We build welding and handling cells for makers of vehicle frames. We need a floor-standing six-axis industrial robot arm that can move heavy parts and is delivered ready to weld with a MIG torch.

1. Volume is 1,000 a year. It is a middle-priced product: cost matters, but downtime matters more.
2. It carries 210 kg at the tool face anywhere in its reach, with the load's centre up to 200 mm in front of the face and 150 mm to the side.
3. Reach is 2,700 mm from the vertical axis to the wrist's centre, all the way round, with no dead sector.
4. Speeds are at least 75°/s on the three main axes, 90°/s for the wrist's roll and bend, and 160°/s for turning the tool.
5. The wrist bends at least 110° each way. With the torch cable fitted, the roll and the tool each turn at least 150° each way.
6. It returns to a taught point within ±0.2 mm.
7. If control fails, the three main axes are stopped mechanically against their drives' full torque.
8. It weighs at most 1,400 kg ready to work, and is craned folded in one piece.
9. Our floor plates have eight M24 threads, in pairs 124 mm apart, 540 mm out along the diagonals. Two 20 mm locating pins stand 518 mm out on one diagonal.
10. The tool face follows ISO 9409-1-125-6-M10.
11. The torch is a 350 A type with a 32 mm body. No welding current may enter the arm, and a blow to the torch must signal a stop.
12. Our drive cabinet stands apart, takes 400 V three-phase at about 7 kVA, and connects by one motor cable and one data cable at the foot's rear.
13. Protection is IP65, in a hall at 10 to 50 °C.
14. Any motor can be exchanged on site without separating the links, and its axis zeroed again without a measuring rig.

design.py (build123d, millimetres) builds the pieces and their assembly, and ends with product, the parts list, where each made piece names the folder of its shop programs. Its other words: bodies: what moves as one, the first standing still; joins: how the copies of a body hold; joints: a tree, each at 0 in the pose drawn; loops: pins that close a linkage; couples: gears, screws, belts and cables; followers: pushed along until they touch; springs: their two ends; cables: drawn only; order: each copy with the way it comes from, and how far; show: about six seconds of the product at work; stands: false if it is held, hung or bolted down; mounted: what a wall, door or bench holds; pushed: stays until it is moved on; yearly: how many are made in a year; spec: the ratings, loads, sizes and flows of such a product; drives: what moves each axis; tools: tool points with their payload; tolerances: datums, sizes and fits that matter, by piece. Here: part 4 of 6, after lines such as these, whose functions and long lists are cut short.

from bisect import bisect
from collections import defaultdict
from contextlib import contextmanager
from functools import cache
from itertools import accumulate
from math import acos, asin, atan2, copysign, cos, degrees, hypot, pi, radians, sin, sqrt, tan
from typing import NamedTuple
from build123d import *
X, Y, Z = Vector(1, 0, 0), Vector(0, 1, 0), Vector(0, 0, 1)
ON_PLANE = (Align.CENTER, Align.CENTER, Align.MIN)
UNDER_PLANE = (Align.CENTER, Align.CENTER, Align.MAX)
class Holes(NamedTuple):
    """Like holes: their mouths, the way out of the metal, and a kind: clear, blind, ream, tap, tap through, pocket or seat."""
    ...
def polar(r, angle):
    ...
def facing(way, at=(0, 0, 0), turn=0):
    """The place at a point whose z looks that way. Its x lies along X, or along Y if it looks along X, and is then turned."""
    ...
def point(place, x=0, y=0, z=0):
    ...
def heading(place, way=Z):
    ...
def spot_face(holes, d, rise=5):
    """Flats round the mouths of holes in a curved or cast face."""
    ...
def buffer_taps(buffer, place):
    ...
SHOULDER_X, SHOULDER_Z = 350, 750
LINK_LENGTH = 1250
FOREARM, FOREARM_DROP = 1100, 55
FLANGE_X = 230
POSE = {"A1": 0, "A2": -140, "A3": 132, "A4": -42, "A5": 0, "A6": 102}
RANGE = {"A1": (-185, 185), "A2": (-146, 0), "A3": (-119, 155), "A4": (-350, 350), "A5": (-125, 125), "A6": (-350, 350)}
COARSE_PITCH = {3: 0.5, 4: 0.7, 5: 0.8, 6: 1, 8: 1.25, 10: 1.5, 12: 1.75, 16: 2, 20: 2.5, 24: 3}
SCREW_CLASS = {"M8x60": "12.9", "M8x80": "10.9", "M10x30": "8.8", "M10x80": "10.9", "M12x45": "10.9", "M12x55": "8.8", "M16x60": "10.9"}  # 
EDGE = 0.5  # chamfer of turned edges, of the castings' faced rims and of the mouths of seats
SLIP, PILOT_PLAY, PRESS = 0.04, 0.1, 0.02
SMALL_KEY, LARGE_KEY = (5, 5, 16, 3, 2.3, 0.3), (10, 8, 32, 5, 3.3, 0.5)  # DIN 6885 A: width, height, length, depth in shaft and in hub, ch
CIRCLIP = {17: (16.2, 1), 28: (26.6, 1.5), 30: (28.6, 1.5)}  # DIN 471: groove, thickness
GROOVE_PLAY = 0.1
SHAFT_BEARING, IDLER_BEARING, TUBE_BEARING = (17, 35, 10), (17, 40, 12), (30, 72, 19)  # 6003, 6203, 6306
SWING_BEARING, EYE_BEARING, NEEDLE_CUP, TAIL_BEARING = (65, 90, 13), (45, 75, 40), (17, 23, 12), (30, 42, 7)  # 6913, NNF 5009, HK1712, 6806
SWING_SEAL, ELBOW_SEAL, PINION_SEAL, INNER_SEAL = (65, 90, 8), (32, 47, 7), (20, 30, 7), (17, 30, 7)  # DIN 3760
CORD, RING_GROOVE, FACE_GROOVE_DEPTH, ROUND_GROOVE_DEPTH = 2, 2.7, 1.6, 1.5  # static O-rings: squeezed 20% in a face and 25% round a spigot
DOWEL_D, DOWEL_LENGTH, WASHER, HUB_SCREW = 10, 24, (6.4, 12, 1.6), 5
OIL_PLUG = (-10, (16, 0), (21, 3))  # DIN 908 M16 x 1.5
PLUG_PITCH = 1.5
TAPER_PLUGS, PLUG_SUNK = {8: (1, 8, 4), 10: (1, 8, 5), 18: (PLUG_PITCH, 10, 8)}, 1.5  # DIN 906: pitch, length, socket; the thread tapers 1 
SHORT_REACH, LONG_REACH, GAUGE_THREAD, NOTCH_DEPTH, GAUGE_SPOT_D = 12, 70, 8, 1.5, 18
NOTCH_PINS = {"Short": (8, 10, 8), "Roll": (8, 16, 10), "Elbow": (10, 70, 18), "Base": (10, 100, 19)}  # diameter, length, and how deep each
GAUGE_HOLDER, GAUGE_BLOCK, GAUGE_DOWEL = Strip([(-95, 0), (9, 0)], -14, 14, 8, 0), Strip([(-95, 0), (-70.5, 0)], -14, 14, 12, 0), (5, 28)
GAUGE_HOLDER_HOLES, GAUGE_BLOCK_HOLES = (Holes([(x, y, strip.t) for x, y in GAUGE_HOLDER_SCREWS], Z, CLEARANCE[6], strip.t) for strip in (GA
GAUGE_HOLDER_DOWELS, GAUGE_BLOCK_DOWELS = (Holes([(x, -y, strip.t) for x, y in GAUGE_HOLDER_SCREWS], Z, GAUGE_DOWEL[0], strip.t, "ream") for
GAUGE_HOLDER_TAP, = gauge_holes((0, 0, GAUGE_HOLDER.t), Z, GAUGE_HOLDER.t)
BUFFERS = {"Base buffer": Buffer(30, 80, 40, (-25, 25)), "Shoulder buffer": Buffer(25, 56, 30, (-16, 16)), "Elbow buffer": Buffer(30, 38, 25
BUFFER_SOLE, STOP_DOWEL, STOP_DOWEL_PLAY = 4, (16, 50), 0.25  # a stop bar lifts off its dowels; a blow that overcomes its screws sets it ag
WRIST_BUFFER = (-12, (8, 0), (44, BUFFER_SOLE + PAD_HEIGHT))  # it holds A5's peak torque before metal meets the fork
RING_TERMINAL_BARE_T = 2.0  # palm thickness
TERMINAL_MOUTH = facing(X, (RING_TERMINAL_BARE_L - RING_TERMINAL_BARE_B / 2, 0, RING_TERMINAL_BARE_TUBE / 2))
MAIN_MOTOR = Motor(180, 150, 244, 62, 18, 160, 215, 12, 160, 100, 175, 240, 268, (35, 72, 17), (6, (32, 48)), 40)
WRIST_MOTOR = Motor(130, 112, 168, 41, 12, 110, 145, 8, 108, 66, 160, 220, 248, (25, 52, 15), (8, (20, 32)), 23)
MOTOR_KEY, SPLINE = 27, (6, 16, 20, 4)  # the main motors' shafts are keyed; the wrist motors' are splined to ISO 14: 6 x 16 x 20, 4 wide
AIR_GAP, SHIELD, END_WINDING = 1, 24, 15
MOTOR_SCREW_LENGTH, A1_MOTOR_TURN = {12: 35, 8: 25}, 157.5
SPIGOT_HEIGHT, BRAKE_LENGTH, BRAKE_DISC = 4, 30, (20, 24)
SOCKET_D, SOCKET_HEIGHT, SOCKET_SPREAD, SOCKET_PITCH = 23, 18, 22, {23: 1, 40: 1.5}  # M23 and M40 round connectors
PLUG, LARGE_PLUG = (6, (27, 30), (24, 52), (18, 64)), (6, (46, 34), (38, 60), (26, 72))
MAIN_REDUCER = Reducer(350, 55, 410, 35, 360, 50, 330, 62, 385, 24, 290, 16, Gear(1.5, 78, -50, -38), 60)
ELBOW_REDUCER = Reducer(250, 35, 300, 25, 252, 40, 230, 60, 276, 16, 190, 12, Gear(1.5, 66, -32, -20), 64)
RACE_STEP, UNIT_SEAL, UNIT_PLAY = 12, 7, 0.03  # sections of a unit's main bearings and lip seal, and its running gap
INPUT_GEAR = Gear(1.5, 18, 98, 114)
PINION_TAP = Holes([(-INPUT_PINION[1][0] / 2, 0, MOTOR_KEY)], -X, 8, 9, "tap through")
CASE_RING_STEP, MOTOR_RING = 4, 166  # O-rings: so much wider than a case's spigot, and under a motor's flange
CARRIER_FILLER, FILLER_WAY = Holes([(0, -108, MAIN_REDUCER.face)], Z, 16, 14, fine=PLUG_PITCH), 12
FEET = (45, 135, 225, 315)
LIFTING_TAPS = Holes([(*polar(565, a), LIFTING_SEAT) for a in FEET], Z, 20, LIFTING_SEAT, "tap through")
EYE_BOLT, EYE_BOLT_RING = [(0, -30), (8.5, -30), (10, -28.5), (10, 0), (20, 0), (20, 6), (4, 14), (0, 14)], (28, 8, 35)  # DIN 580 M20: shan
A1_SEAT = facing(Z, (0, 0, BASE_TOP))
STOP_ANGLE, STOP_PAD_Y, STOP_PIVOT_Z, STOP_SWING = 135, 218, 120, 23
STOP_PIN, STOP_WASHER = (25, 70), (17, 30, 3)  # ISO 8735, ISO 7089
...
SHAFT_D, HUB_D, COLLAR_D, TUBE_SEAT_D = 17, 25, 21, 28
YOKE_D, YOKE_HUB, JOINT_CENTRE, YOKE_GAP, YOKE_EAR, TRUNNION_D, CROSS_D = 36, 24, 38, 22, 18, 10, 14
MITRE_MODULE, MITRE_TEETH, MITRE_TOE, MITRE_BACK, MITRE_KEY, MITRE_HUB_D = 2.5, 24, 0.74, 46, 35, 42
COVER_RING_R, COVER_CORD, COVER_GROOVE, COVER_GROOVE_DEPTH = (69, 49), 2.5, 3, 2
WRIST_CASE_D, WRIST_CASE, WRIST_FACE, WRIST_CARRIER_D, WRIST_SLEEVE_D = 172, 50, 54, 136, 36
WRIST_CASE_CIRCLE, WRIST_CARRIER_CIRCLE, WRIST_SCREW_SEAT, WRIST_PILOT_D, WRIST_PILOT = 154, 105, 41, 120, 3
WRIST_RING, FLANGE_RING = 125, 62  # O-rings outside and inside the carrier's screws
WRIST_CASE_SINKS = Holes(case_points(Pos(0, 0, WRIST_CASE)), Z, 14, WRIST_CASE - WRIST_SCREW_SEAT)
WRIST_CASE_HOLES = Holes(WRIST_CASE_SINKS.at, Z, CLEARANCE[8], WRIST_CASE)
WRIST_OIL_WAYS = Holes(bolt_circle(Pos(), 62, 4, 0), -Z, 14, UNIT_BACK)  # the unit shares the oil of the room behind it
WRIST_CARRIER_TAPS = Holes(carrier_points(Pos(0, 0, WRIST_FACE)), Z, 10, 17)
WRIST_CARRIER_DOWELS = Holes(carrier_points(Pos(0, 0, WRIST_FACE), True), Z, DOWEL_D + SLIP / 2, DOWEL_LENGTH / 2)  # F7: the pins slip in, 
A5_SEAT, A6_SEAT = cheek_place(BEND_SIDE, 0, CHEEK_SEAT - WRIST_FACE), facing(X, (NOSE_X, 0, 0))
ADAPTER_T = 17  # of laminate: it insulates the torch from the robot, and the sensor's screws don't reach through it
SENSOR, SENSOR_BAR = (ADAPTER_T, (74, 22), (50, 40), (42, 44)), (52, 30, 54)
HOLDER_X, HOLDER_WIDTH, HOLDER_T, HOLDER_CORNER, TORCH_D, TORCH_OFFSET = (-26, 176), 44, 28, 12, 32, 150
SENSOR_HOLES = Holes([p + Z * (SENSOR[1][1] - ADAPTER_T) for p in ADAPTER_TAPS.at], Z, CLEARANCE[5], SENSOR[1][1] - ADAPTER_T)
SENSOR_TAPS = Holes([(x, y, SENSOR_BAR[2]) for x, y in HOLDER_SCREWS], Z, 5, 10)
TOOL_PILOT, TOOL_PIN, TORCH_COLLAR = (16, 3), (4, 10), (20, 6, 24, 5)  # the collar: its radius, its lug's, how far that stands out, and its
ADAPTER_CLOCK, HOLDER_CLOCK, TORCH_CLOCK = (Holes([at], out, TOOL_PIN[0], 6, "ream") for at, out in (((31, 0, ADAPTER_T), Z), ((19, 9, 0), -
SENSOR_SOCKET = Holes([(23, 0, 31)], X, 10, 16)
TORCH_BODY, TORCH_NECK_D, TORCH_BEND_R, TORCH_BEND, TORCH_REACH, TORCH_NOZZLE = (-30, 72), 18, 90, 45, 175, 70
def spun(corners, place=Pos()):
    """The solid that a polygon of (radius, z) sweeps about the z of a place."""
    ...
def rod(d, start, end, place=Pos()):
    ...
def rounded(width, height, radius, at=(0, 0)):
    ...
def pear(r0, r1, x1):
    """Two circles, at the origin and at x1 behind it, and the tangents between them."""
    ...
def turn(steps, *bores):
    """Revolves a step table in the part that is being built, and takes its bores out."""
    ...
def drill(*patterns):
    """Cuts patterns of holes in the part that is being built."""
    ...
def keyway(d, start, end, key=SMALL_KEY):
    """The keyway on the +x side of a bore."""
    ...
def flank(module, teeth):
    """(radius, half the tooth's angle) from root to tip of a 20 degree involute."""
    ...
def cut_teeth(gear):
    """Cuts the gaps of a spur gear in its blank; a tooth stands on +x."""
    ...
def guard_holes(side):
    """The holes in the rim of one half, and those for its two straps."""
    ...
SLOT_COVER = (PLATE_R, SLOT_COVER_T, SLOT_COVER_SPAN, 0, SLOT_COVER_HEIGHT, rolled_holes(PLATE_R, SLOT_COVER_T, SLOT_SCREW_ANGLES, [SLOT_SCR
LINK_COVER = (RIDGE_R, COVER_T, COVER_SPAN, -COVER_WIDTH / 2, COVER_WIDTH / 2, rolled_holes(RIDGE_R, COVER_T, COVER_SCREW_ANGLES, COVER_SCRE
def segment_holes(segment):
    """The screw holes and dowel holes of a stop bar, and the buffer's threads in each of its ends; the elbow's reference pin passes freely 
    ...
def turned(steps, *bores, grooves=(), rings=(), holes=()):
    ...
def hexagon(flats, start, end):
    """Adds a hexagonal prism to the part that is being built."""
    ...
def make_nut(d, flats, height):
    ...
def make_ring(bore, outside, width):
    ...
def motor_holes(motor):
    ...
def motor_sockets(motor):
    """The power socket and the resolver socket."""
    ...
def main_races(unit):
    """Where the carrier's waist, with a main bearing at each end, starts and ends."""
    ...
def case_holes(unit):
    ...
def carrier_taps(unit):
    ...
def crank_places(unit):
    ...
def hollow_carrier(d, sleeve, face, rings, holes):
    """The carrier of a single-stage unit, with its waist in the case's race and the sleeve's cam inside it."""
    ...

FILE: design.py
def make_roll_reducer_sleeve():
    end = ROLL_CASE[-1][1]
    with BuildPart() as sleeve:
        turn((ROLL_WHEEL.start, (ROLL_WHEEL.tip, ROLL_WHEEL.end), (ROLL_SLEEVE_D, UNIT_RACE[0]), (ROLL_SLEEVE_D + RACE_STEP, UNIT_RACE[1]), (ROLL_SLEEVE_D, end)),
             (ROLL_WHEEL.start, (TAIL_BEARING[1] - PRESS, ROLL_WHEEL.start + TAIL_BEARING[2]), (TUBE_BEARING[0] + 7, end)))
        cut_teeth(ROLL_WHEEL)
    return sleeve.part


@cache
def make_wrist_reducer_case():
    bore = WRIST_CARRIER_D + 1
    return turned((0, (WRIST_CASE_D - PILOT_PLAY, WRIST_CASE)),
                  (0, (WRIST_PILOT_D, WRIST_PILOT), (WRIST_SLEEVE_D + 2 * UNIT_PLAY, UNIT_BACK - 1), (bore, UNIT_RACE[0]), (WRIST_CARRIER_D - RACE_STEP, UNIT_RACE[1]), (bore, WRIST_CASE)),
                  rings=[(WRIST_RING, 0)], holes=[WRIST_CASE_SINKS, WRIST_CASE_HOLES, WRIST_OIL_WAYS])


@cache
def make_wrist_reducer_carrier():
    return hollow_carrier(WRIST_CARRIER_D, WRIST_SLEEVE_D, WRIST_FACE, [WRIST_RING, FLANGE_RING], [WRIST_CARRIER_TAPS, WRIST_CARRIER_DOWELS])


@cache
def make_wrist_reducer_sleeve():
    end = WRIST_FACE - 2
    with BuildPart() as sleeve:
        turn((WRIST_PILOT, (WRIST_SLEEVE_D, UNIT_RACE[0]), (WRIST_SLEEVE_D + RACE_STEP, UNIT_RACE[1]), (WRIST_SLEEVE_D, end)), (WRIST_PILOT, (SHAFT_D, end)))
        keyway(SHAFT_D, WRIST_PILOT, end)
    return sleeve.part


# ---- Mitre gears and universal joints
def hub_tap(bore, hub, z):
    """The thread of the set screw opposite a hub's keyway."""
    return Holes([(-hub / 2, 0, z)], -X, HUB_SCREW, (hub - bore) / 2 + 1)


SET_SCREW_TAPS = {"Mitre gear": hub_tap(SHAFT_D, MITRE_HUB_D, 40), "Tube mitre gear": hub_tap(TUBE_SEAT_D, MITRE_HUB_D, 40),
                  "Joint yoke": Holes([(0, YOKE_D / 2, YOKE_HUB / 2)], Y, 6, (YOKE_D - SHAFT_D) / 2 + 1)}


def mitre_gap():
    """One tooth gap: the involute of the back cone, drawn in toward the apex at the origin."""
    teeth = MITRE_TEETH * sqrt(2)
    cone = MITRE_MODULE * teeth / 2
    side = flank(MITRE_MODULE, teeth)
    side.append((side[-1][0] + 1, side[-1][1] / 2))
    corners = side + [(r, 360 / teeth - a) for r, a in side[::-1]]
    heel = [Vector(*polar(r / sqrt(2), a * sqrt(2)), (2 * cone - r) / sqrt(2)) for r, a in corners]
    return Solid.make_loft([Wire.make_polygon([p * share for p in heel]) for share in (MITRE_TOE - 0.1, 1.05)], True)


@cache
def make_mitre_gear(bore):
    pitch, step = MITRE_MODULE * MITRE_TEETH / 2, MITRE_MODULE / sqrt(2)
    tip, root = (pitch + step, pitch - step), (pitch - 2 * step, pitch + 2 * step)
    with BuildPart() as gear:
        add(spun([(bore / 2, MITRE_TOE * root[1]), *((MITRE_TOE * r, MITRE_TOE * z) for r, z in (root, tip)), tip, root,
                  (MITRE_HUB_D / 2, root[1]), (MITRE_HUB_D / 2, MITRE_BACK - 1), (bore / 2 + 3, MITRE_BACK - 1), (bore / 2 + 3, MITRE_BACK), (bore / 2 + EDGE, MITRE_BACK), (bore / 2, MITRE_BACK - EDGE)]))
        gap = mitre_gap()
        add([Rot(0, 0, 360 * k / MITRE_TEETH) * gap for k in range(MITRE_TEETH)], mode=Mode.SUBTRACT)
        keyway(bore, 0, MITRE_BACK)
        drill(SET_SCREW_TAPS["Mitre gear"])
    return gear.part


def spline(play=0):
    count, root, tip, width = SPLINE
    with BuildSketch() as section:
        with PolarLocations(root / 2, count):
            Rectangle(root / 2, width + play)
        Circle((tip + play) / 2, mode=Mode.INTERSECT)
        Circle((root + play) / 2)
    return section.sketch.face()


@cache
def make_joint_yoke(splined=False):
    """The hub stands on z = 0, and the ears lie on x."""
    with BuildPart() as yoke:
        with BuildSketch(Plane.YZ):
            Rectangle(YOKE_D + 2, YOKE_HUB, align=(Align.CENTER, Align.MIN))
            SlotCenterPoint((0, YOKE_HUB), (0, JOINT_CENTRE), YOKE_EAR)
            with Locations((0, JOINT_CENTRE)):
                Circle(TRUNNION_D / 2, mode=Mode.SUBTRACT)
        extrude(amount=YOKE_D, both=True)
        add(turned((0, (HUB_D, 1), (YOKE_D, JOINT_CENTRE + YOKE_EAR)), (0, (SPLINE[1] if splined else SHAFT_D, YOKE_HUB))), mode=Mode.INTERSECT)
        with Locations((0, 0, YOKE_HUB)):
            Box(YOKE_GAP, YOKE_D, JOINT_CENTRE, align=ON_PLANE, mode=Mode.SUBTRACT)
        if splined:
            extrude(spline(UNIT_PLAY), YOKE_HUB, dir=Z, mode=Mode.SUBTRACT)
            Cone(SPLINE[2] / 2 + 1, SPLINE[1] / 2 - 1, 4, align=ON_PLANE, mode=Mode.SUBTRACT)
        else:
            keyway(SHAFT_D, 0, YOKE_HUB)
            drill(SET_SCREW_TAPS["Joint yoke"])
    return yoke.part


@cache
def make_joint_cross():
    """Its four sealed needle cups are drawn as part of the trunnions"""
    with BuildPart() as cross:
        Box(CROSS_D + 1, CROSS_D + 1, CROSS_D + 1)
        for way in (X, Y):
            with Locations(facing(way)):
                Cylinder(CROSS_D / 2, YOKE_GAP - 2 * UNIT_PLAY)
                Cylinder(TRUNNION_D / 2 - 2 * UNIT_PLAY, YOKE_D - 2)
    return cross.part


# ---- Cable fittings
@cache
def make_conduit_holder(d):
    """A hinged ring on a foot with an M8 stud; the conduit runs along y."""
    with BuildPart() as holder:
        with BuildSketch(Plane.XZ):
            Rectangle(0.7 * d, holder_height(d), align=(Align.CENTER, Align.MIN))
            with Locations((0, holder_height(d))):
                Circle(d / 2 + CLAMP_WALL)
                RectangleRounded(14, d + 2 * CLAMP_WALL + 10, 2)
                Circle(d / 2, mode=Mode.SUBTRACT)
        extrude(amount=CLAMP_WIDTH / 2, both=True)
        Cylinder(CLAMP_STUD / 2, CLAMP_STUD, align=UNDER_PLANE)
    return holder.part


def make_reducing_holder():
    with BuildPart() as holder:
        add(make_conduit_holder(THICK_D))
        add(facing(Y, (0, 0, holder_height(THICK_D))) * turned(REDUCING_COUPLING, REDUCING_COUPLING_BORE))
    return holder.part


@cache
def make_twin_conduit_clamp():
    """A hinged block for two conduits, which run along y, with a lug at one side."""
    with BuildPart() as clamp:
        with BuildSketch(Plane.XZ) as section:
            Rectangle(2 * TWIN_EDGE, TWIN_HEIGHT + THIN_D / 2 + TWIN_WALL, align=(Align.CENTER, Align.MIN))
            fillet(section.vertices().group_by(Axis.Y)[-1], THIN_D / 2)
            with Locations((TWIN_EDGE, 0)):
                Rectangle(*TWIN_LUG, align=Align.MIN)
            with Locations([(side * LOOP_PITCH / 2, TWIN_HEIGHT) for side in (1, -1)]):
                Circle(THIN_D / 2, mode=Mode.SUBTRACT)
        extrude(amount=CLAMP_WIDTH / 2, both=True)
        drill(TWIN_HOLES)
    return clamp.part


def bosses(*patterns):
    """Adds round glands or sockets to the part that is being built."""
    add([rod(pattern.d, 0, pattern.depth, facing(pattern.out, at)) for pattern in patterns for at in pattern.at])


def make_junction_box(junction):
    length, width, height = junction.size
    with BuildPart() as box:
        extrude(rounded(length, width, 5), height)
        chamfer(box.edges().group_by(Axis.Z)[-1], 1)
        bosses(junction.power, junction.signal, junction.earth, *junction.conduits)
        drill(junction.holes, spot_face(junction.holes, 12, height - JUNCTION_FLOOR))
    return box.part


def make_wall_fitting(hole, bore, length):
    """A connector or gland for a sheet wall at z = 0: its collar lies outside, and its thread takes a lock nut."""
    steps = (-FITTING_THREAD, (hole.d, 0), (hole.d + 9, 5), (hole.d + 4, length))
    return turned(steps, (-FITTING_THREAD, (bore, length)) if bore else (length - 12, (hole.d - 4, length)))


def make_lock_nut(hole):
    return make_nut(hole.d, hole.d + 6, LOCK_NUT)


# ---- Hydraulic fittings
@cache
def make_port_elbow():
    reach = ACCUMULATOR_OFFSET - PORT_FLAT
    with BuildPart() as elbow:
        turn((-PORT_THREAD, (PORT_D, 0), (ELBOW_BLOCK - 1, reach)))
        with Locations((0, 0, reach)):
            Box(ELBOW_BLOCK, ELBOW_BLOCK, ELBOW_BLOCK)
        add(rod(OIL_WAY, -PORT_THREAD, reach), mode=Mode.SUBTRACT)
        drill(ELBOW_PORT)
    return elbow.part


@cache
def make_accumulator():
    r, neck = ACCUMULATOR_D / 2, 26
    with BuildPart() as vessel:
        add(spun([(0, -PORT_THREAD), (PORT_D / 2, -PORT_THREAD), (PORT_D / 2, 0), (ELBOW_BLOCK / 2, 0), (ELBOW_BLOCK / 2, neck), (r, neck, 28), (r, neck + ACCUMULATOR_LENGTH, 28), (0, neck + ACCUMULATOR_LENGTH)]))
        add(spun([(0, -PORT_THREAD), (OIL_WAY / 2, -PORT_THREAD), (OIL_WAY / 2, neck + 6), (r - 6, neck + 6, 22), (r - 6, neck + ACCUMULATOR_LENGTH - 6, 22), (0, neck + ACCUMULATOR_LENGTH - 6)]), mode=Mode.SUBTRACT)
    return vessel.part


def make_cap_lock_nut():
    depth, width = CAP_NUT_SLOT
    with BuildPart() as nut:
        add(make_ring(*CAP_NUT))
        with PolarLocations(CAP_NUT[1] / 2, 4, 45):
            Box(2 * depth, width, CAP_NUT[2], align=ON_PLANE, mode=Mode.SUBTRACT)
    return nut.part


def make_accumulator_band():
    with BuildPart() as band:
        with BuildSketch():
            SlotCenterToCenter(2 * ACCUMULATOR_OFFSET, ACCUMULATOR_D + 2 * BAND_T)
            with Locations((0, -ACCUMULATOR_D / 2)):
                Rectangle(26, 12, align=(Align.CENTER, Align.MAX))  # the worm's housing
            SlotCenterToCenter(2 * ACCUMULATOR_OFFSET, ACCUMULATOR_D, mode=Mode.SUBTRACT)
        extrude(amount=SADDLE_T)
    return band.part


def post_tap(length, d=6):
    return Holes([(0, 0, length)], Z, d, POST_THREAD + 2)


@cache
def make_post(length, d=6, flats=13):
    with BuildPart() as post:
        hexagon(flats, 0, length)
        Cylinder(d / 2, POST_THREAD, align=UNDER_PLANE)
        drill(post_tap(length, d))
    return post.part


def make_bellows():
    (small, large), (nose, start), end = BELLOWS_R, CYLINDER_HEAD[-1], BALANCE_SPAN.length - EYE_TAIL
    pitch = (end - BELLOWS_CUFF - start) / BELLOWS_FOLDS
    folds = [((small, large)[k % 2], start + k * pitch / 2) for k in range(1, 2 * BELLOWS_FOLDS)]
    inside = [(nose / 2 - CUFF_GRIP, CYLINDER_HEAD[1][1]), (nose / 2 - CUFF_GRIP, start), *folds, (ROD_D / 2, end - BELLOWS_CUFF), (ROD_D / 2, end)]
    with BuildPart() as bellows:
        add(spun(inside + [(r + 2, z) for r, z in inside[::-1]]))
        drill(Holes([(r + 2, 0, z) for r, z in folds[:2 * BELLOWS_VENTS:2]], X, BELLOWS_VENT_D, 10))
    return bellows.part


# ---- Torch
def make_wire_feeder():
    with BuildPart() as feeder:
        extrude(rounded(*FEEDER[:2], 12, (0, FEEDER_AT)), FEEDER[2])
        fillet(feeder.edges().group_by(Axis.Z)[-1], 6)
        extrude(rounded(*FEEDER_FOOT[:2], 8), FEEDER_FOOT[2])
        bosses(FEEDER_OUTLET, FEEDER_WIRE_INLET, FEEDER_SUPPLY)
        drill(FEEDER_HOLES)
    return feeder.part


def pin_slot(x, y, start, end):
    """Cuts the radial slot that a clocking pin stands in."""
    with BuildSketch(Plane.XY.offset(start)) as slot, Locations((x, y)):
        SlotCenterToCenter(EDGE, TOOL_PIN[0] + SLIP, rotation=degrees(atan2(y, x)))
    extrude(slot.sketch, end - start, mode=Mode.SUBTRACT)


def make_collision_sensor():
    width, length, top = SENSOR_BAR
    with BuildPart() as sensor:
        turn(SENSOR)
        extrude(Pos(0, 0, SENSOR[-1][1]) * rounded(width, length, 8), top - SENSOR[-1][1])
        turn((ADAPTER_T - TOOL_PILOT[1], (TOOL_PILOT[0] - SLIP, top + TOOL_PILOT[1])))
        bosses(SENSOR_SOCKET)
        drill(SENSOR_HOLES, SENSOR_TAPS)
        pin_slot(*ADAPTER_CLOCK.at[0], SENSOR[1][1])
        pin_slot(*HOLDER_CLOCK.at[0][:2], top, top - 5)
    return sensor.part


def torch_tip():
    """The place of the gas nozzle's mouth; the torch's body lies along z and its neck bends to +x."""
    return Pos(TORCH_BEND_R, 0, TORCH_BODY[1]) * Rot(0, TORCH_BEND, 0) * Pos(-TORCH_BEND_R, 0, TORCH_REACH)

def make_welding_torch():
    (start, end), (collar, lug, reach, thickness) = TORCH_BODY, TORCH_COLLAR
    with BuildPart() as torch:
        turn((start, (TORCH_D - 6, start + 14), (TORCH_D - SLIP, end - 24), (TORCH_D - 6, end - 8), (TORCH_NECK_D + 2, end)))
        extrude(Pos(0, 0, HOLDER_T) * Rot(0, 0, 180) * pear(collar, lug, -reach), thickness, dir=Z)
        pin_slot(reach, 0, HOLDER_T, HOLDER_T + thickness)
        with BuildSketch(Plane.XY.offset(end)):
            Circle(TORCH_NECK_D / 2)
        revolve(axis=Axis((TORCH_BEND_R, 0, end), Y), revolution_arc=TORCH_BEND)
        add(spun([(0, -TORCH_REACH), (TORCH_NECK_D / 2, -TORCH_REACH), (TORCH_NECK_D / 2, -TORCH_NOZZLE), (12, -TORCH_NOZZLE), (12, -20), (9, 0), (7.5, 0), (7.5, -20), (3, -20), (2, 0), (0, 0)], torch_tip()))
    return torch.part


# ---- The list of pieces
ORANGE, BLACK, BRIGHT, BLUED, ZINC, PLASTIC = "#e24e14 paint", "black paint", "bright steel", "blackened steel", "zinc steel", "black plastic"
IRON, ALLOY, SHEET, MILD, CARBON, TEMPERED, CASE_STEEL = ("ductile iron", "aluminium A356", "steel DC01", "mild steel S235", "steel C45", "alloy steel 42CrMo4",
                                                          "case-hardening steel 16MnCr5")
ALLOY_TEMPER, ALLOY_YIELD = "T6", 180  # MPa; the sand castings of arm and wrist are heat treated before they are machined
PIECES = {}


def made(material, finish, *names, **more):
    for name in names:
        PIECES[name] = {"folder": name.lower().replace(" ", "_"), "material": material, "finish": finish, **more}


def bought(name, sold_as, grams, material="steel", finish=BRIGHT, threads=(), **more):
    PIECES[name] = {"bought": sold_as, "material": material, "finish": finish, "grams": grams, **({"threads": threads} if threads else {}), **more}


def thread(male, d, pitch, start, end, place=Pos()):
    return [{"male": male, "d": d, "pitch": pitch, "from": list(point(place, z=start)), "to": list(point(place, z=end))}]


def tapped(*patterns):
    return [thread(False, holes.d, holes.pitch, 0, -holes.depth, facing(holes.out, at))[0] for holes in patterns for at in holes.at]


made(IRON, BLACK, "Base frame")
made(IRON, ORANGE, "Rotating column", "Link arm")
made(ALLOY, ORANGE, "Arm housing", "Wrist input housing", "Wrist fork", "Swing housing", "Long wrist cover", "Short wrist cover")
made("ABS", PLASTIC, "Left guard", "Right guard", "Outer hood", "Inner hood")
made(SHEET, BLACK, "Connector tray", "Connector lid", "Link cover", "Cable bridge")
made(SHEET, ORANGE, "Slot cover")
made(MILD, BLACK, "Rim bracket", "Link bracket", "Arm bracket", "Guard strap", "Shoulder stop", "Elbow stop", "Gauge holder", "Gauge block")
made(TEMPERED, BLACK, "Trailing stop")
made("FR4", "green plastic", "Resolver board")
made(CASE_STEEL, BRIGHT, "Input pinion", "Elbow pinion", "Wrist pinion", "Tube wheel", "Cheek pinion", "Cheek wheel", "Idler gear", "Inner shaft")
made(TEMPERED, BRIGHT, "Straight drive shaft", "Slanted drive shaft", "Pinion shaft", "Bend tube", "Bevel shaft", "Flange shaft", "Bend shaft")
made(TEMPERED, BLUED, "Tool flange")
made(TEMPERED, ORANGE, "Rear pin", "Front pin")
made(CARBON, BRIGHT, "Shaft cartridge", "Idler pin")
made(CARBON, BLUED, "Long spacer", "Short spacer")
made("phenolic laminate", "#2c3444 plastic", "Tool adapter")
made("acetal (POM)", PLASTIC, "Accumulator saddle")
made(SHEET, BRIGHT, "Cartridge shim")
made("aluminium 6061-T6", "aluminium", "Torch holder", "Shaft guide")
made(TEMPERED, BLUED, "Cylinder eye", threads=tapped(EYE_TAP))
made(CARBON, BLUED, "Cylinder barrel", threads=thread(True, BARREL_D, BARREL_PITCH, BARREL[0], BARREL_GROOVES[0][1]) + thread(True, BARREL_D, BARREL_PITCH, BARREL[-1][1], BARREL_GROOVES[1][2]))
made(TEMPERED, BLUED, "Cylinder cap", threads=thread(False, BARREL_D, BARREL_PITCH, END_CAP[-1][1], CAP_RELIEF[2]))
made(CARBON, BLUED, "Cylinder head", threads=thread(False, BARREL_D, BARREL_PITCH, CYLINDER_HEAD[0], CYLINDER_HEAD_RELIEF[1]))
made("cast iron", "cast iron", "Piston", threads=thread(False, STUD_D, STUD_PITCH, 0, PISTON[0]))
made(TEMPERED, "chrome", "Piston rod", threads=thread(True, STUD_D, STUD_PITCH, ROD[0], ROD_GROOVES[0][1]) + thread(True, STUD_D, STUD_PITCH, ROD[-1][1], ROD_GROOVES[1][2]))

MOTORS = {"Main motor": MAIN_MOTOR, "Wrist motor": WRIST_MOTOR}  # sold by rated power, torque at standstill and top speed
for size, sold_as, grams in (("Main motor", "AC servo motor 400 V 6.6 kW, 27 N m, 4500 rpm, with resolver and 24 V holding brake 40 N m, oil-tight", (4200, 2800, 9800, 7600, 2600, 300, 70, 220)),
                             ("Wrist motor", "AC servo motor 400 V 2.8 kW, 9 N m, 6000 rpm, with resolver and 24 V holding brake 14 N m", (2300, 1500, 3900, 3000, 1100, 300, 33, 95))):
    sockets = [thread(True, d, SOCKET_PITCH[d], SOCKET_HEIGHT, PLUG[0], socket)[0] for d, socket in zip((MOTORS[size].power_socket, SOCKET_D), motor_sockets(MOTORS[size]))]
    bought(f"{size} housing", sold_as, grams[0], "aluminium", BLACK)
    bought(f"{size} end shield", sold_as, grams[1], "aluminium", BLACK, sockets)
    bought(f"{size} stator", sold_as, grams[2], finish="copper")
    for part, mass in zip(("rotor", "brake", "resolver", "bearing inner ring", "bearing outer ring"), grams[3:]):
        bought(f"{size} {part}", sold_as, mass)
bought("Main motor seal", PIECES["Main motor housing"]["bought"], 11, "rubber FKM", "black rubber")

REDUCERS = {"Main reducer": MAIN_REDUCER, "Elbow reducer": ELBOW_REDUCER}
for size, sold_as, grams in (("Main reducer", "two-stage cycloidal reducer 410 mm, ratio 260, 6000 N m, with angular contact main bearings", (22000, 50000, 1600, 1000, 90)),
                             ("Elbow reducer", "two-stage cycloidal reducer 300 mm, ratio 236, 4400 N m, with angular contact main bearings", (7500, 20000, 1100, 700, 60))):
    bought(f"{size} case", sold_as, grams[0], finish=ORANGE)
    bought(f"{size} carrier", sold_as, grams[1], threads=tapped(*carrier_taps(REDUCERS[size])))
    bought(f"{size} crank", sold_as, grams[2])
    bought(f"{size} main bearing", sold_as, grams[3])
    bought(f"{size} seal", sold_as, grams[4], "rubber NBR", "black rubber")

ROLL_UNIT = "hollow cycloidal reducer 204 mm, ratio 141, 1400 N m, with crossed roller bearing and seal"
WRIST_UNIT = "cycloidal reducer 172 mm, ratio 89, 1100 N m, with crossed roller bearing and seal"
bought("Roll reducer case", ROLL_UNIT, 5800, finish=ORANGE, threads=tapped(ROLL_CASE_TAPS, ROLL_FILLER))
bought("Roll reducer carrier", ROLL_UNIT, 7000)
bought("Roll reducer sleeve", ROLL_UNIT, 1200)
bought("Wrist reducer case", WRIST_UNIT, 3700, finish=ORANGE)
bought("Wrist reducer carrier", WRIST_UNIT, 4400, threads=tapped(WRIST_CARRIER_TAPS))
bought("Wrist reducer sleeve", WRIST_UNIT, 400)

BEARINGS = {"Bearing 6003": (SHAFT_BEARING, "deep groove ball bearing 6003 C3", 40), "Bearing 6203": (IDLER_BEARING, "deep groove ball bearing 6203 C3", 66),
            "Bearing 6806": (TAIL_BEARING, "deep groove ball bearing 6806", 26),
            "Bearing 6306": (TUBE_BEARING, "deep groove ball bearing 6306-2RS C3", 350), "Bearing 6913": (SWING_BEARING, "deep groove ball bearing 6913", 210),
            "Sealed bearing 6003": (SHAFT_BEARING, "deep groove ball bearing 6003-2RS C3", 40), "Eye bearing": (EYE_BEARING, "sealed cylindrical roller bearing NNF 5009", 680)}
for size, (sizes, kind, mass) in BEARINGS.items():
    for ring, share in (("inner", 0.24), ("outer", 0.76)):
        bought(f"{size} {ring} ring", f"{kind}, {' x '.join(map(str, sizes))}", round(share * mass))
bought("Needle bearing", "drawn cup needle bearing HK1712, 17 x 23 x 12", 13)
for size, sizes, mass in (("Swing", SWING_SEAL, 28), ("Elbow", ELBOW_SEAL, 8), ("Pinion shaft", PINION_SEAL, 4), ("Inner shaft", INNER_SEAL, 4)):
    bought(f"{size} seal", "rotary shaft seal {} x {} x {}, type AS, nbr".format(*sizes), mass, "rubber NBR", "black rubber")
for size, mass in (("Long", 5), ("Short", 4)):
    bought(f"{size} cover seal", f"endless round sealing cord {COVER_CORD} mm, nbr", mass, "rubber NBR", "black rubber")
bought("Lid seal", "self-adhesive closed-cell EPDM foam strip 14 x 5, cut to length", 16, "foam", "black rubber")
bought("Rod seal", "hydraulic rod seal 30 x 40 x 8, 400 bar", 5, "rubber NBR", "black rubber")
bought("Piston seal", "hydraulic piston seal 52 x 41 x 4.2, ISO 7425-1, polyurethane slide ring on an nbr energiser, 400 bar", 4, "rubber NBR", "black rubber")
bought("Guide ring", "slit piston guide strip 52 x 49 x 9.5, bronze-filled", 7, "PTFE", "white plastic", flexible=True)
bought("Breather", "sintered bronze breather filter M5", 4, "brass", "brass", thread(True, 5, 0.8, 0, BREATHER[0]))
bought("Accumulator band clip", "worm-drive band clip 190 x 15", 75, "stainless steel 304", flexible=True)
bought("Rod bush", "wrapped composite bush 30 x 34 x 12", 18)
bought("Mitre gear", "hardened mitre gear m2.5 z24, teeth crowned and ground to ISO grade 5, bore 17 with keyway", 255)
bought("Tube mitre gear", "hardened mitre gear m2.5 z24, teeth crowned and ground to ISO grade 5, bore 28 with keyway", 195)
UNIVERSAL_JOINT = "universal joint 36 x 76 with sealed needle bearings, 40 N m, 5000 rpm, bores 17 with keyway or spline 6 x 16 x 20"
bought("Joint yoke", UNIVERSAL_JOINT, 170)
bought("Splined joint yoke", UNIVERSAL_JOINT, 170)
bought("Joint cross", UNIVERSAL_JOINT, 58)
bought("Hand hole cap", "sealing cap for a 90 bore, nbr", 55, "rubber NBR", "black rubber")
for name, tap in SET_SCREW_TAPS.items():
    PIECES[name]["threads"] = tapped(tap._replace(depth=tap.depth - 1))
bought("Key 5x5x16", "parallel key DIN6885 A 5 x 5 x 16, steel C45", 3, CARBON)
bought("Key 10x8x32", "parallel key DIN6885 A 10 x 8 x 32, steel C45", 19, CARBON)
for d, (groove_d, thickness) in CIRCLIP.items():
    bought(f"Circlip {d}", f"shaft circlip DIN 471 {d} x {thickness}, groove {groove_d} x {thickness + GROOVE_PLAY:.1f}", round(d * d * thickness / 380, 1), "spring steel", BLUED, flexible=True)
bought("Bore circlip", "bore circlip DIN 472 40 x 1.75, groove 42.5 x 1.85", 5, "spring steel", BLUED, flexible=True)
bought("Diamond pin", "diamond locating pin 10 x 24, hardened", 12)
PIECES.update({"Washer": {"bought": "ISO7089 M6", "finish": BLUED}, "Adapter washer": {"bought": "ISO7089 M10"}, "Stop washer": {"bought": "ISO7089 M16"}, "Dowel": {"bought": "ISO2338 10x24"},
               "Gauge dowel": {"bought": "ISO2338 5x28"}, "Board standoff": {"bought": "STANDOFF M3x12"}, "Lid standoff": {"bought": "STANDOFF M5x6"}, "Earth nut": {"bought": "ISO4032 M8"}})
bought("Stop pin", "hardened dowel pin ISO 8735 25 x 70, tapped M16", 230, threads=tapped(STOP_PIN_TAP))
bought("Stop dowel", "hardened dowel pin ISO 8734 16 x 50", 78)
bought("Eye bolt", "eye bolt DIN580 M20, 1200 kg, steel C15E, zinc-plated", 419, "forged steel C15E", ZINC, thread(True, LIFTING_TAPS.d, LIFTING_TAPS.pitch, 0, EYE_BOLT[0][1]))
bought("Clocking pin", "hardened dowel pin ISO 8734 4 x 10", 1)
bought("Ring terminal", "bare ring terminal 16 mm2, M8", 4.5, "copper, tinned", "tin")
bought("Oil plug", "screw plug DIN908 M16x1.5, steel, hexagon socket 8, magnetic, with sealing ring", 22, finish=BLUED, threads=thread(True, 16, PLUG_PITCH, 0, OIL_PLUG[0]))
for d, (pitch, length, socket) in TAPER_PLUGS.items():
    bought(f"Taper plug M{d}", f"taper screw plug DIN906 M{d}x{pitch}, steel, hexagon socket {socket}, with sealant", round(d * d * length / 200, 1), finish=ORANGE,
           threads=thread(True, d, pitch, 0, -length))
for name, reach, mass in (("Gauge cartridge", SHORT_REACH, 28), ("Long gauge cartridge", LONG_REACH, 42)):
    bought(name, f"mastering gauge cartridge M8 with sprung pin and cap, reach {reach}", mass, finish=BLUED, threads=thread(True, 8, 1.25, 0, -GAUGE_THREAD))
for size, (d, length, _) in NOTCH_PINS.items():
    bought(f"{size} reference pin", f"hardened mastering pin {d} x {length} with V notch", round(d * d * length / 163))
for name, (width, length, height, _) in BUFFERS.items():
    bought(name, f"polyurethane stop buffer {length} x {width} x {height}, 95 Shore A, on a steel sole", round(width * length * (height + 22) / 900), "rubber", "black rubber")
bought("Wrist buffer", "polyurethane stop buffer 44 x 14, 95 Shore A, on a steel sole with M8 stud", 70, "rubber", "black rubber", thread(True, 8, 1.25, 0, WRIST_BUFFER[0]))
bought("Port elbow", "adjustable hydraulic elbow M16x1.5, 400 bar", 115, finish=ZINC, threads=thread(True, PORT_D, PLUG_PITCH, 0, -PORT_THREAD) + tapped(ELBOW_PORT))
bought("Accumulator", "bladder accumulator 0.95 l, 350 bar, nitrogen at 155 bar, M16x1.5", 3000, finish=BLACK, threads=thread(True, PORT_D, PLUG_PITCH, 0, -PORT_THREAD))
bought("Pressure gauge", "back-entry pressure gauge 40 mm, 400 bar, with charging valve, M16x1.5", 110, threads=thread(True, PORT_D, PLUG_PITCH, 0, -PORT_THREAD))
bought("Bursting disc", "bursting disc plug 345 bar, M16x1.5", 50, threads=thread(True, PORT_D, PLUG_PITCH, 0, -PORT_THREAD))
bought("Cap lock nut", "slotted lock nut DIN 981 KM 14, M70x2", 250, finish=BLUED, threads=thread(False, BARREL_D, BARREL_PITCH, 0, CAP_NUT[2]))
bought("Wide washer", "large or penny washer ISO7093 M6, 18 x 1.6, zinc steel", 2.8, "mild steel", BLUED)
bought("Wrist washer", "hardened small washer ISO 7092 M12, 20 x 2, 300 HV, captive on its screw", 2.8, finish=BLUED)
bought("Roll washer", "hardened small washer ISO 7092 M8, 15 x 1.6, 300 HV, captive on its screw", 1.5, finish=BLUED)
for size, (d, _, width) in (("Head", HEAD_CLIP), ("Rod", ROD_CLIP)):
    bought(f"{size} hose clip", f"band clip {d} x {width}", round(d / 7), "stainless steel 304", flexible=True)
bought("Rod bellows", "rod bellows, cuffs 30 and 60, stroke 260, with two screened vents", 85, "rubber NBR", "black rubber")
for size, length in (("Long", LONG_POST), ("Short", SHORT_POST)):
    bought(f"{size} hood post", f"hexagon standoff M6 x {length}, 13 across flats, male and female", round(1.1 * length), finish=ZINC, threads=thread(True, 6, 1, 0, -POST_THREAD) + tapped(post_tap(length)))
for size, kind in (("Power", "6 pins, 630 V 30 A"), ("Resolver", "12 pins, 60 V 7 A")):
    bought(f"{size} plug", f"keyed circular plug M23, {kind}", 85, "brass", "nickel", thread(False, SOCKET_D, 1, PLUG[0], SOCKET_HEIGHT))
bought("Main power plug", "keyed circular plug M40, 6 pins, 630 V 70 A", 290, "brass", "nickel", thread(False, MAIN_MOTOR.power_socket, SOCKET_PITCH[40], PLUG[0], SOCKET_HEIGHT))
for size, d in (("Large conduit", THICK_D), ("Small conduit", THIN_D)):
    bought(f"{size} holder", f"hinged holder for corrugated conduit {d} mm, M8 stud", round(1.4 * d), "PA6", PLASTIC, thread(True, CLAMP_STUD, 1.25, 0, -CLAMP_STUD))
bought("Holder post", f"hexagon standoff M8 x {CLAMP_POST}, male and female", 240, finish=ZINC, threads=thread(True, 8, COARSE_PITCH[8], 0, -POST_THREAD) + tapped(post_tap(CLAMP_POST, 8)))
bought("Twin conduit clamp", f"hinged twin clamp for corrugated conduit {THIN_D} mm, for two M6 screws", 50, "PA6", PLASTIC)
bought("Reducing holder", f"hinged holder with an M8 stud and reducing jaws that couple corrugated conduits of {THICK_D} and {THIN_D} mm", 181, "PA6", PLASTIC,
       thread(True, CLAMP_STUD, 1.25, 0, -CLAMP_STUD))
RELIEF_HOLDER = f"hinged holder with strain relief ferrule for corrugated conduit {THICK_D} mm, M8 stud"
bought("Relief holder", RELIEF_HOLDER, 81, "PA6", PLASTIC, thread(True, CLAMP_STUD, 1.25, 0, -CLAMP_STUD))
bought("Conduit ferrule", RELIEF_HOLDER, 55, "aluminium", "aluminium")
for size, junction, mass in (("Column", COLUMN_JUNCTION, 950), ("Arm", ARM_JUNCTION, 1500)):
    bought(f"{size} junction box", "junction box {} x {} x {}, IP65, with two-tier spring terminals 6 mm2 800 V 41 A, screened signal terminals, cable glands and M40 conduit glands".format(*junction.size), mass, "aluminium", BLACK)
FITTINGS = {"Motor connector": (TRAY_MOTOR, 0, 40, "keyed panel connector, 6 x 3 motor poles 630 V 40 A, brake poles and earth", 420),
            "Data connector": (TRAY_DATA, 0, 24, "keyed panel connector M25, 17 pins, 60 V 5 A", 60),
            "Conduit gland": (TRAY_GLANDS, THIN_D - 6, 30, "gland M40 for corrugated conduit 40 mm", 65)}
for size, (hole, _, _, sold_as, mass) in FITTINGS.items():
    bought(size, sold_as, mass, "aluminium", "nickel", thread(True, hole.d, PLUG_PITCH, 0, -FITTING_THREAD))
    bought(f"{size} nut", f"lock nut M{hole.d}x1.5", round(0.62 * hole.d), "brass", "nickel", thread(False, hole.d, PLUG_PITCH, 0, LOCK_NUT))
bought("Collision sensor", "torch collision sensor, 24 V break contact", 330, "aluminium", "aluminium", tapped(SENSOR_TAPS))
bought("Welding torch", "MIG robot torch 350 A with 45 degree neck and gas nozzle", 950, "brass", "chrome")
bought("Wire feeder", "four-roll robot wire feeder 42 V, 500 A, in an insulating case", 4200, "PA6", PLASTIC)


# ---- Where each copy stands, what it moves with, and the order in which the robot is built
PLACES, BODIES, TERMINALS, AXES = defaultdict(list), defaultdict(list), defaultdict(list), {}
JOINS, JOINTS, COUPLES, LOOPS, DRIVES, BENCHES = [], [], [], [], [], [[]]

BASE = Rot(0, 0, -90)
COLUMN = BASE * Rot(0, 0, POSE["A1"])
LINK = COLUMN * Pos(SHOULDER_X, 0, SHOULDER_Z) * Rot(0, POSE["A2"], 0)
ELBOW = LINK * Pos(LINK_LENGTH, 0, 0) * Rot(0, POSE["A3"], 0)
WRIST = ELBOW * Pos(FOREARM, 0, -FOREARM_DROP)
ROLL = WRIST * Rot(POSE["A4"], 0, 0)
SWING = ROLL * Rot(0, POSE["A5"], 0)
TOOL = SWING * facing(X, (FLANGE_X, 0, 0), POSE["A6"])
HOLDER = TOOL * Pos(0, 0, SENSOR_BAR[2])
TORCH = HOLDER * Pos(TORCH_OFFSET, 0) * Rot(0, 0, 180)
CRANK_PIN = point(LINK, 0, BALANCE_Y, CRANK_R)
BALANCE_SPAN = point(COLUMN.inverse(), *CRANK_PIN) - Vector(PIVOT_X, BALANCE_Y, PIVOT_Z)
CYLINDER = COLUMN * Pos(PIVOT_X, BALANCE_Y, PIVOT_Z) * Rot(0, degrees(atan2(BALANCE_SPAN.X, BALANCE_SPAN.Z)), 0)
ROD_END = CYLINDER * Pos(0, 0, BALANCE_SPAN.length)
RATINGS = {"A1": (5800, 14000, 86), "A2": (5800, 14000, 84), "A3": (4400, 11000, 84), "A4": (1300, 2600, 100), "A5": (1100, 2200, 110), "A6": (800, 1800, 184)}


def moved(*angles):
    return {axis: angle - POSE[axis] for axis, angle in zip(POSE, angles)}


def up(place, z):
    return place * Pos(0, 0, z)


def mouths(frame, holes, lift=0):
    return [up(frame * facing(holes.out, at), lift) for at in holes.at]


def stand(piece, body, *places):
    """Stands copies of a piece on a body, and gives their names."""
    names = [f"{piece}-{len(PLACES[piece]) + k + 1}" for k in range(len(places))]
    PLACES[piece] += places
    BODIES[body] += names
    return names


def step(names, frame, *moves):
    """One step of the order. The moves lead from the place outward, in a frame; a number is a move along its z."""
    path = [heading(frame, move if isinstance(move, Vector) else Z * move) for move in moves]
    BENCHES[-1].append({"put": names, **({"path": [list(move) for move in path]} if path[1:] else {"from": list(path[0].normalized()), "travel": round(path[0].length)})})


def fit(piece, body, places, *moves, press=None):
    """Stands copies, puts them in one step, and gives the first one's name."""
    places = places if isinstance(places, list) else [places]
    names = stand(piece, body, *places)
    step(names, places[0], *(moves or [100]))
    JOINS.extend([name, press, "press"] for name in names if press)
    return names[0]


@contextmanager
def bench(name, frame, *moves):
    """What is fitted inside is built aside, and then put as one."""
    BENCHES.append([])
    yield
    steps = BENCHES.pop()
    BENCHES[-1].append({"group": name, "steps": steps})
    step([f"@{name}"], frame, *moves)


def wrap(piece, body, place):
    """A slit ring or a band, which is opened and laid round its place; gives its name."""
    BENCHES[-1].append({"put": stand(piece, body, place), "in_place": "opened"})
    return BENCHES[-1][-1]["put"][0]


def screw_piece(d, length, kind="Cap screw", finish=BLUED, locked=False):
    standard = {"Cap screw": "ISO4762", "Button screw": "ISO7380", "Hexagon bolt": "ISO4017", "Set screw": "ISO4026"}[kind]
    size = f"M{d}x{length}"
    piece = f"{kind} {size}" + ", thread lock" * locked
    PIECES[piece] = {"bought": f"{standard} {size}" + (f"-{SCREW_CLASS[size]}" if size in SCREW_CLASS else ""), "finish": finish}
    return piece


def screws(d, length, body, frame, holes, lift=0, kind="Cap screw", finish=BLUED, reach=0, locked=False, onward=()):
    return fit(screw_piece(d, length, kind, finish, locked), body, mouths(frame, holes, lift), length + d + reach - min(lift, 0), *onward)


def set_screw(body, place, tap):
    """A set screw as long as it is thick, run down to the shaft."""
    screws(tap.d, tap.d, body, place, tap, tap.d + 1 - tap.depth, "Set screw", locked=True)


def taper_plugs(body, frame, holes):
    fit(f"Taper plug M{holes.d}", body, mouths(frame, holes, -PLUG_SUNK), 30)


def o_ring(bore, cord, body, place, travel):
    PIECES[f"O-ring {bore:g}x{cord}"] = {"bought": f"ORING {bore:g}x{cord}"}
    fit(f"O-ring {bore:g}x{cord}", body, place, travel)


def face_ring(bore, body, face, way=1):
    """An O-ring in the groove of a face that looks that way along z."""
    o_ring(bore, CORD, body, up(face, -way * FACE_GROOVE_DEPTH / 2), way * 70)


def earth(name, body, frame, hole, length, *turns, kind="Hexagon bolt"):
    """An earth bolt with a ring terminal at each angle; through a sheet it takes a nut."""
    for k, angle in enumerate(turns):
        place = mouths(frame, hole, k * RING_TERMINAL_BARE_T)[0] * Rot(0, 0, angle)
        fit("Ring terminal", body, place, 20)
        TERMINALS[name].append(place * TERMINAL_MOUTH)
    screws(8, length, body, place * Rot(0, 0, 30), Holes([(0, 0, 0)], Z, 8, 0), RING_TERMINAL_BARE_T, kind, ZINC)
    if hole in (TRAY_EARTH, LID_EARTH):
        fit("Earth nut", body, mouths(frame, hole, -hole.depth - EARTH_NUT[2]), -30)


def bearing(size, body, turning, place, travel, bore=None, shaft=None):
    rings = stand(f"{size} outer ring", body, place) + stand(f"{size} inner ring", turning, place)
    step(rings, place, travel)
    JOINS.extend([ring, seat, "press"] for ring, seat in zip(rings, (bore, shaft)) if seat)
    return rings


def key(body, place, d, z, shaft, sizes=SMALL_KEY):
    # A key is tight in its shaft (P9); it is drawn line to line, as are the rubber jackets of the lip seals
    return fit("Key {}x{}x{}".format(*sizes), body, place * facing(X, (d / 2 - sizes[3], 0, z), 90), sizes[1] + 2, press=shaft)


def hub(piece, body, place, travel):
    """Slides a gear on its keyed shaft, and locks it by its set screw."""
    name = fit(piece, body, place, travel)
    set_screw(body, place, SET_SCREW_TAPS.get(piece, PINION_TAP))
    return name


def diamond_pin(body, place, locator, seat, travel=100):
    """A round pin or a pilot locates; the diamond pin, relieved toward it, clocks."""
    toward = locator.position - place.position
    fit("Diamond pin", body, Plane(place.position, x_dir=toward - heading(place) * toward.dot(heading(place)), z_dir=heading(place)).location, travel, press=seat)


def dowels(body, places, seat, travel=100):
    # The round pin is m6 in a reamed hole, and drawn line to line
    fit("Dowel", body, places[0], travel, press=seat)
    diamond_pin(body, places[1], places[0], seat, travel)


def circlip(d, body, place):
    fit(f"Circlip {d}", body, place, 140)


def hinge(name, on, place, moves=None, **more):
    AXES[name] = place
    JOINTS.append({"name": name, "type": "hinge", "on": on, "moves": moves or name, "at": list(place.position), "axis": list(heading(place)), **more})


def mesh(place, mate):
    """For a spur or mitre pair: the angle at which each sees the other, and whether they turn the same way."""
    here, there = point(place.inverse() * mate, z=MITRE_BACK), point(mate.inverse() * place, z=MITRE_BACK)
    sense = copysign(1, heading(place, Z.cross(here)).dot(heading(mate, Z.cross(there))))
    return degrees(atan2(here.Y, here.X)), degrees(atan2(there.Y, there.X)), sense


def meshed(place, teeth, mate, mate_teeth):
    """The place, turned so that its teeth stand in the mate's gaps."""
    here, there, sense = mesh(place, mate)
    return place * Rot(0, 0, here + sense * (180 - mate_teeth * there) / teeth)


def couple(follows, drive, ratio, *between, **more):
    COUPLES.append({"follows": follows, "drive": drive, "ratio": ratio, "between": list(between), **more})


def gears(follows, teeth, copy, drive, drive_teeth, drive_copy):
    couple(follows, drive, mesh(AXES[follows], AXES[drive])[2] * drive_teeth / teeth, copy, drive_copy)


def servo(axis, size, body, place, rotor_place, pinion=None, travel=300, counted_on=None):
    """A motor with its screws and its plugs; gives the name of the pinion, if one is keyed to its shaft."""
    motor, turning = MOTORS[size], f"{axis} rotor"
    stations = [up(place, z) for z in (-SHIELD, -motor.housing - motor.bearing[2])]
    with bench(f"{axis} motor", place, -travel):
        fixed = [stand(f"{size} {part}", body, place)[0] for part in ("housing", "stator", "end shield", "brake", "resolver")]
        if motor is MAIN_MOTOR:
            fixed += stand("Main motor seal", body, up(place, SPIGOT_HEIGHT) * Rot(180, 0, 0))
        rotor = stand(f"{size} rotor", turning, rotor_place)
        step(fixed + rotor + stand(f"{size} bearing outer ring", body, *stations) + stand(f"{size} bearing inner ring", turning, *stations), place, -100)
        if pinion:
            key(turning, rotor_place, motor.shaft[1][0], MOTOR_KEY, rotor[0], LARGE_KEY)
            pinion = hub(pinion, turning, rotor_place, 100)
    screws(motor.screw, MOTOR_SCREW_LENGTH[motor.screw], body, place, motor_holes(motor))
    for plug, socket in zip(("Main power plug" if motor is MAIN_MOTOR else "Power plug", "Resolver plug"), motor_sockets(motor)):
        fit(plug, body, place * socket, SOCKET_HEIGHT)
    hinge(turning, counted_on or body, place)
    rated, peak, speed = RATINGS[axis]
    DRIVES.append({"joint": axis, "by": [fixed[1], rotor[0]], "rated": rated, "peak": peak, "speed": speed, "brake": True})
    return pinion


def reducer(axis, size, case_body, carrier_body, seat, carrier_place, pinion_place, sense):
    """A two-stage unit and the screws of its case; gives the names of its cranks."""
    unit = REDUCERS[size]
    back, front = main_races(unit)
    parts = stand(f"{size} case", case_body, seat) + stand(f"{size} carrier", carrier_body, carrier_place)
    parts += stand(f"{size} main bearing", case_body, up(seat, back), up(seat, front - RACE_STEP)) + stand(f"{size} seal", case_body, up(seat, unit.body - UNIT_SEAL))
    cranks = []
    for k, place in enumerate(crank_places(unit), 1):
        cranks += stand(f"{size} crank", f"{axis} crank {k}", meshed(carrier_place * place, unit.wheel.teeth, pinion_place, INPUT_GEAR.teeth))
        hinge(f"{axis} crank {k}", carrier_body, carrier_place * place)
        couple(f"{axis} crank {k}", axis, sense * unit.pins, cranks[-1], parts[0], unit=True)
    with bench(f"{axis} reducer", seat, 200):
        step(parts + cranks, seat, 200)
        face_ring(unit.spigot + CASE_RING_STEP, case_body, seat, -1)
        if unit == MAIN_REDUCER:
            face_ring(MOTOR_RING, carrier_body, up(carrier_place, unit.face))
            fit("Oil plug", carrier_body, mouths(carrier_place, CARRIER_FILLER))
    screws(12, unit.flange + 20, case_body, seat, case_holes(unit), finish=ORANGE)
    return cranks


def buffers(piece, body, seats):
    for seat in seats:
        fit(piece, body, seat, 30)
        screws(6, 12, body, seat, buffer_taps(BUFFERS[piece], Pos()), BUFFER_SOLE, reach=BUFFERS[piece].height - 12, locked=True)


def stop_segment(piece, segment, body, place, casting):
    fit("Stop dowel", body, mouths(place, segment.seats(Pos())[1], -STOP_DOWEL[1] / 2), press=casting)
    with bench(piece.lower(), place, 100):
        fit(piece, body, place)
        buffers(segment.buffer, body, [place * end for end in segment.ends()])
    screws(10, segment.width + 20, body, place, segment_holes(segment)[0])


def notch(axis, body, frame, seat, host, size="Short"):
    """Presses a reference pin in, with its notch across the way that the axis moves it."""
    place = mouths(frame, seat, -seat.depth)[0]
    travel = heading(AXES[axis]).cross(place.position - AXES[axis].position)
    fit(f"{size} reference pin", body, Plane(place.position, x_dir=travel, z_dir=heading(place)).location, 30, press=host)


def twin_clamp(body, place):
    fit("Twin conduit clamp", body, place)
    screws(6, 20, body, place, TWIN_HOLES, locked=True)


def gauge_holder(body, place, screw_length, host):
    fit("Gauge holder", body, place, 30)
    screws(6, screw_length, body, place, GAUGE_HOLDER_HOLES, locked=True)
    fit("Gauge dowel", body, mouths(place, GAUGE_HOLDER_DOWELS, -GAUGE_DOWEL[1]), 40, press=host)
    fit("Gauge cartridge", body, mouths(place, GAUGE_HOLDER_TAP), 30)


for axis, on, moves, place in (("A1", "base", "column", COLUMN * A1_SEAT), ("A2", "column", "link arm", LINK * A2_SEAT), ("A3", "link arm", "arm", ELBOW * facing(Y, A3_SEAT.position)),
                               ("A4", "arm", "fork", up(WRIST * A4_SEAT, sum(UNIT_RACE) / 2)), ("A5", "fork", "swing", ROLL * facing(Y)), ("A6", "swing", "flange", up(SWING * A6_SEAT, sum(UNIT_RACE) / 2))):
    hinge(axis, on, place, moves, range=[end - POSE[axis] for end in RANGE[axis]], after={other: 0 for other in POSE if other != axis})

def build_base():
    fit("Base frame", "base", BASE)
    fit("Oil plug", "base", mouths(BASE, BASE_DRAIN))
    cranks = reducer("A1", "Main reducer", "base", "column", BASE * A1_SEAT, COLUMN * A1_SEAT * Rot(0, 0, A1_MOTOR_TURN), A1_MOTOR, -1)
    pivot = BASE * STOP_LEANS[1]
    buffers("Base buffer", "base", [BASE * seat for seat in STOP_SEATS])
    fit("Stop pin", "base", up(pivot, -STOP_PIVOT.depth), press="Base frame-1")
    fit("Trailing stop", "trailing stop", up(pivot, STOP_PLAY))
    fit("Stop washer", "base", up(pivot, STOP_PIN[1] - STOP_PIVOT.depth))
    screws(16, 20, "base", up(pivot, -STOP_PIVOT.depth), STOP_PIN_TAP, STOP_WASHER[2], locked=True)
    hinge("trailing stop", "base", up(pivot, STOP_THICKNESS / 2), range=[0, 2 * STOP_SWING], holds_by="load")  # the column's lug throws it over, and it leans on either buffer
    notch("A1", "base", BASE, A1_NOTCH, "Base frame-1", "Base")
    twin_clamp("base", BASE * FOOT_CLAMP)
    fit("Cable bridge", "base", BASE * BRIDGE_PLACE, 300)
    fit("Wide washer", "base", mouths(BASE * BRIDGE_PLACE, BRIDGE_HOLES), 20)
    screws(6, 16, "base", BASE * BRIDGE_PLACE, BRIDGE_HOLES, WIDE_WASHER[2], "Button screw")
    return cranks


def build_connector_box():
    with bench("connector box", BASE, X * -250):
        tray = fit("Connector tray", "base", BASE)
        fit("Board standoff", "base", mouths(BASE, TRAY_STANDOFFS, -BOX_T), -30, press=tray)  # both kinds are clinched: the sheet flows into a groove under their heads
        fit("Lid standoff", "base", mouths(BASE, TRAY_LID_SEATS, -BOX_T), -30, press=tray)
        for name, (hole, *_) in [*FITTINGS.items(), ("Conduit gland", [TRAY_SUPPLY])]:
            fit(name, "base", mouths(BASE, hole))
            fit(f"{name} nut", "base", mouths(BASE, hole, -BOX_T - LOCK_NUT), -30)
        earth("tray", "base", BASE, TRAY_EARTH, 30, 150, 240, 60, kind="Cap screw")  # the bolt's free end takes the site's earth lead
        fit("Resolver board", "base", BASE * BOARD_PLACE, 200)
        screws(3, 8, "base", BASE * BOARD_PLACE, BOARD_HOLES, finish=ZINC)
    screws(6, 12, "base", BASE, TRAY_HOLES, kind="Button screw")
    earth("base", "base", BASE, TRAY_BOND, 16, 180)
    lid = BASE * Rot(0, 0, -90)
    with bench("connector lid", BASE, 200):
        JOINS.append([fit("Connector lid", "base", lid), fit("Lid seal", "base", BASE, -150), "glue"])
        earth("lid", "base", lid, LID_EARTH, 12, 180)
    screws(5, 8, "base", lid, LID_HOLES, kind="Button screw")


def build_guard():
    def strap_screws(side):
        for holes in guard_holes(side)[1:]:
            screws(5, 8, "base", BASE, holes, kind="Button screw")

    with bench("left guard", BASE, Z * 2, Y * 500):
        fit("Left guard", "base", BASE)
        for strap in STRAP_PLACES:
            fit("Guard strap", "base", BASE * strap, X * -30)
        strap_screws(1)
    fit("Right guard", "base", BASE, Z * 2, Y * -500)
    strap_screws(-1)
    for side in (1, -1):
        fit("Washer", "base", mouths(BASE, guard_holes(side)[0]), 20, Y * side * 500)
        screws(6, 16, "base", BASE, guard_holes(side)[0], WASHER[2], "Button screw", onward=[Y * side * 500])
    for seat, angle in zip(mouths(BASE, LIFTING_TAPS), FEET):
        fit("Eye bolt", "base", seat * Rot(0, 0, angle), 50, X * 900)


def build_column(cranks):
    with bench("column", COLUMN, 500):
        fit("Rotating column", "column", COLUMN)
        for clamp in PLATE_CLAMPS:
            twin_clamp("column", COLUMN * clamp)
    screws(16, 60, "column", COLUMN, A1_HOLES)
    pinion = servo("A1", "Main motor", "column", A1_MOTOR, A1_MOTOR, "Input pinion", travel=700)
    gears("A1 rotor", INPUT_GEAR.teeth, pinion, "A1 crank 1", MAIN_REDUCER.wheel.teeth, cranks[0])
    screws(20, 20, "column", COLUMN, ACCESSORY_TAPS, kind="Hexagon bolt", finish=ZINC)
    cover = COLUMN * Rot(0, 0, SLOT_ANGLE) * Pos(PLATE_R, 0, PLATE_UNDER)
    fit("Slot cover", "column", cover, X * 100)
    for holes in SLOT_COVER[-1]:
        screws(6, 12, "column", cover, holes, kind="Button screw")
    for place, holder, clamp in zip(RIM_BRACKETS, ("Large conduit holder", "Reducing holder"), (FRONT_CLAMP, COUPLING_CLAMP)):
        fit("Rim bracket", "column", COLUMN * place, Z * 10, X * 150)
        screws(6, 16, "column", COLUMN * place, RIM_BRACKET_HOLES)
        fit(holder, "column", clamp, 30)
    fit("Small conduit holder", "column", DRUM_CLAMP, 30)
    fit("Column junction box", "column", COLUMN * COLUMN_BOX)
    screws(6, 16, "column", COLUMN * COLUMN_BOX, COLUMN_JUNCTION.holes, reach=COLUMN_JUNCTION.size[2])
    earth("column", "column", COLUMN, COLUMN_EARTH, 12, 150)
    fit("Long gauge cartridge", "column", mouths(COLUMN, A1_GAUGE[0]))
    notch("A2", "column", COLUMN, A2_NOTCH, "Rotating column-1")
    stop_segment("Shoulder stop", SHOULDER_STOP, "column", COLUMN * SHOULDER_STOP_PLACE, "Rotating column-1")


def build_link_arm():
    with bench("link arm", LINK, Y * -260):
        fit("Link arm", "link arm", LINK)
        for holes in LINK_TOOLING:
            taper_plugs("link arm", LINK, holes)
        earth("link arm", "link arm", LINK, LINK_EARTH, 12, 180)
        fit("Oil plug", "link arm", mouths(LINK, HUB_PLUG))
        fit("Long gauge cartridge", "link arm", mouths(LINK, A2_GAUGE[0]))
        fit("Gauge cartridge", "link arm", mouths(LINK, A3_GAUGE[0]))
        cranks = reducer("A2", "Main reducer", "link arm", "column", LINK * A2_SEAT, up(COLUMN * SHOULDER_AXIS, HUB_SEAT_Y), A2_MOTOR, 1)
    screws(16, 60, "column", COLUMN, A2_HOLES)
    pinion = servo("A2", "Main motor", "column", A2_MOTOR, A2_MOTOR, "Input pinion")
    gears("A2 rotor", INPUT_GEAR.teeth, pinion, "A2 crank 1", MAIN_REDUCER.wheel.teeth, cranks[0])
    fit("Holder post", "link arm", mouths(LINK, LINK_CLAMP_TAPS), 200)
    for size, clamp in zip(("Large", "Small"), ENTRY_CLAMPS):
        fit(f"{size} conduit holder", "link arm", clamp)
    with bench("link bracket", LINK * LINK_BRACKET_PLACE, 100):
        fit("Link bracket", "link arm", LINK * LINK_BRACKET_PLACE)
        for size, clamp in zip(("Large", "Small"), EXIT_CLAMPS):
            fit(f"{size} conduit holder", "link arm", clamp)
    screws(6, 16, "link arm", LINK * LINK_BRACKET_PLACE, LINK_BRACKET_HOLES)
    cover = LINK * COVER_PLACE * Pos(RIDGE_R, 0)
    fit("Link cover", "link arm", cover, X * 100)
    for holes in LINK_COVER[-1]:
        screws(6, 8, "link arm", cover, holes, kind="Button screw")


def eye(piece, body, pin_body, place, axis, way):
    with bench(f"{body} eye", place, way):
        bearing("Eye bearing", body, pin_body, up(place * axis, -EYE_WIDTH / 2), 60, fit(piece, body, place))
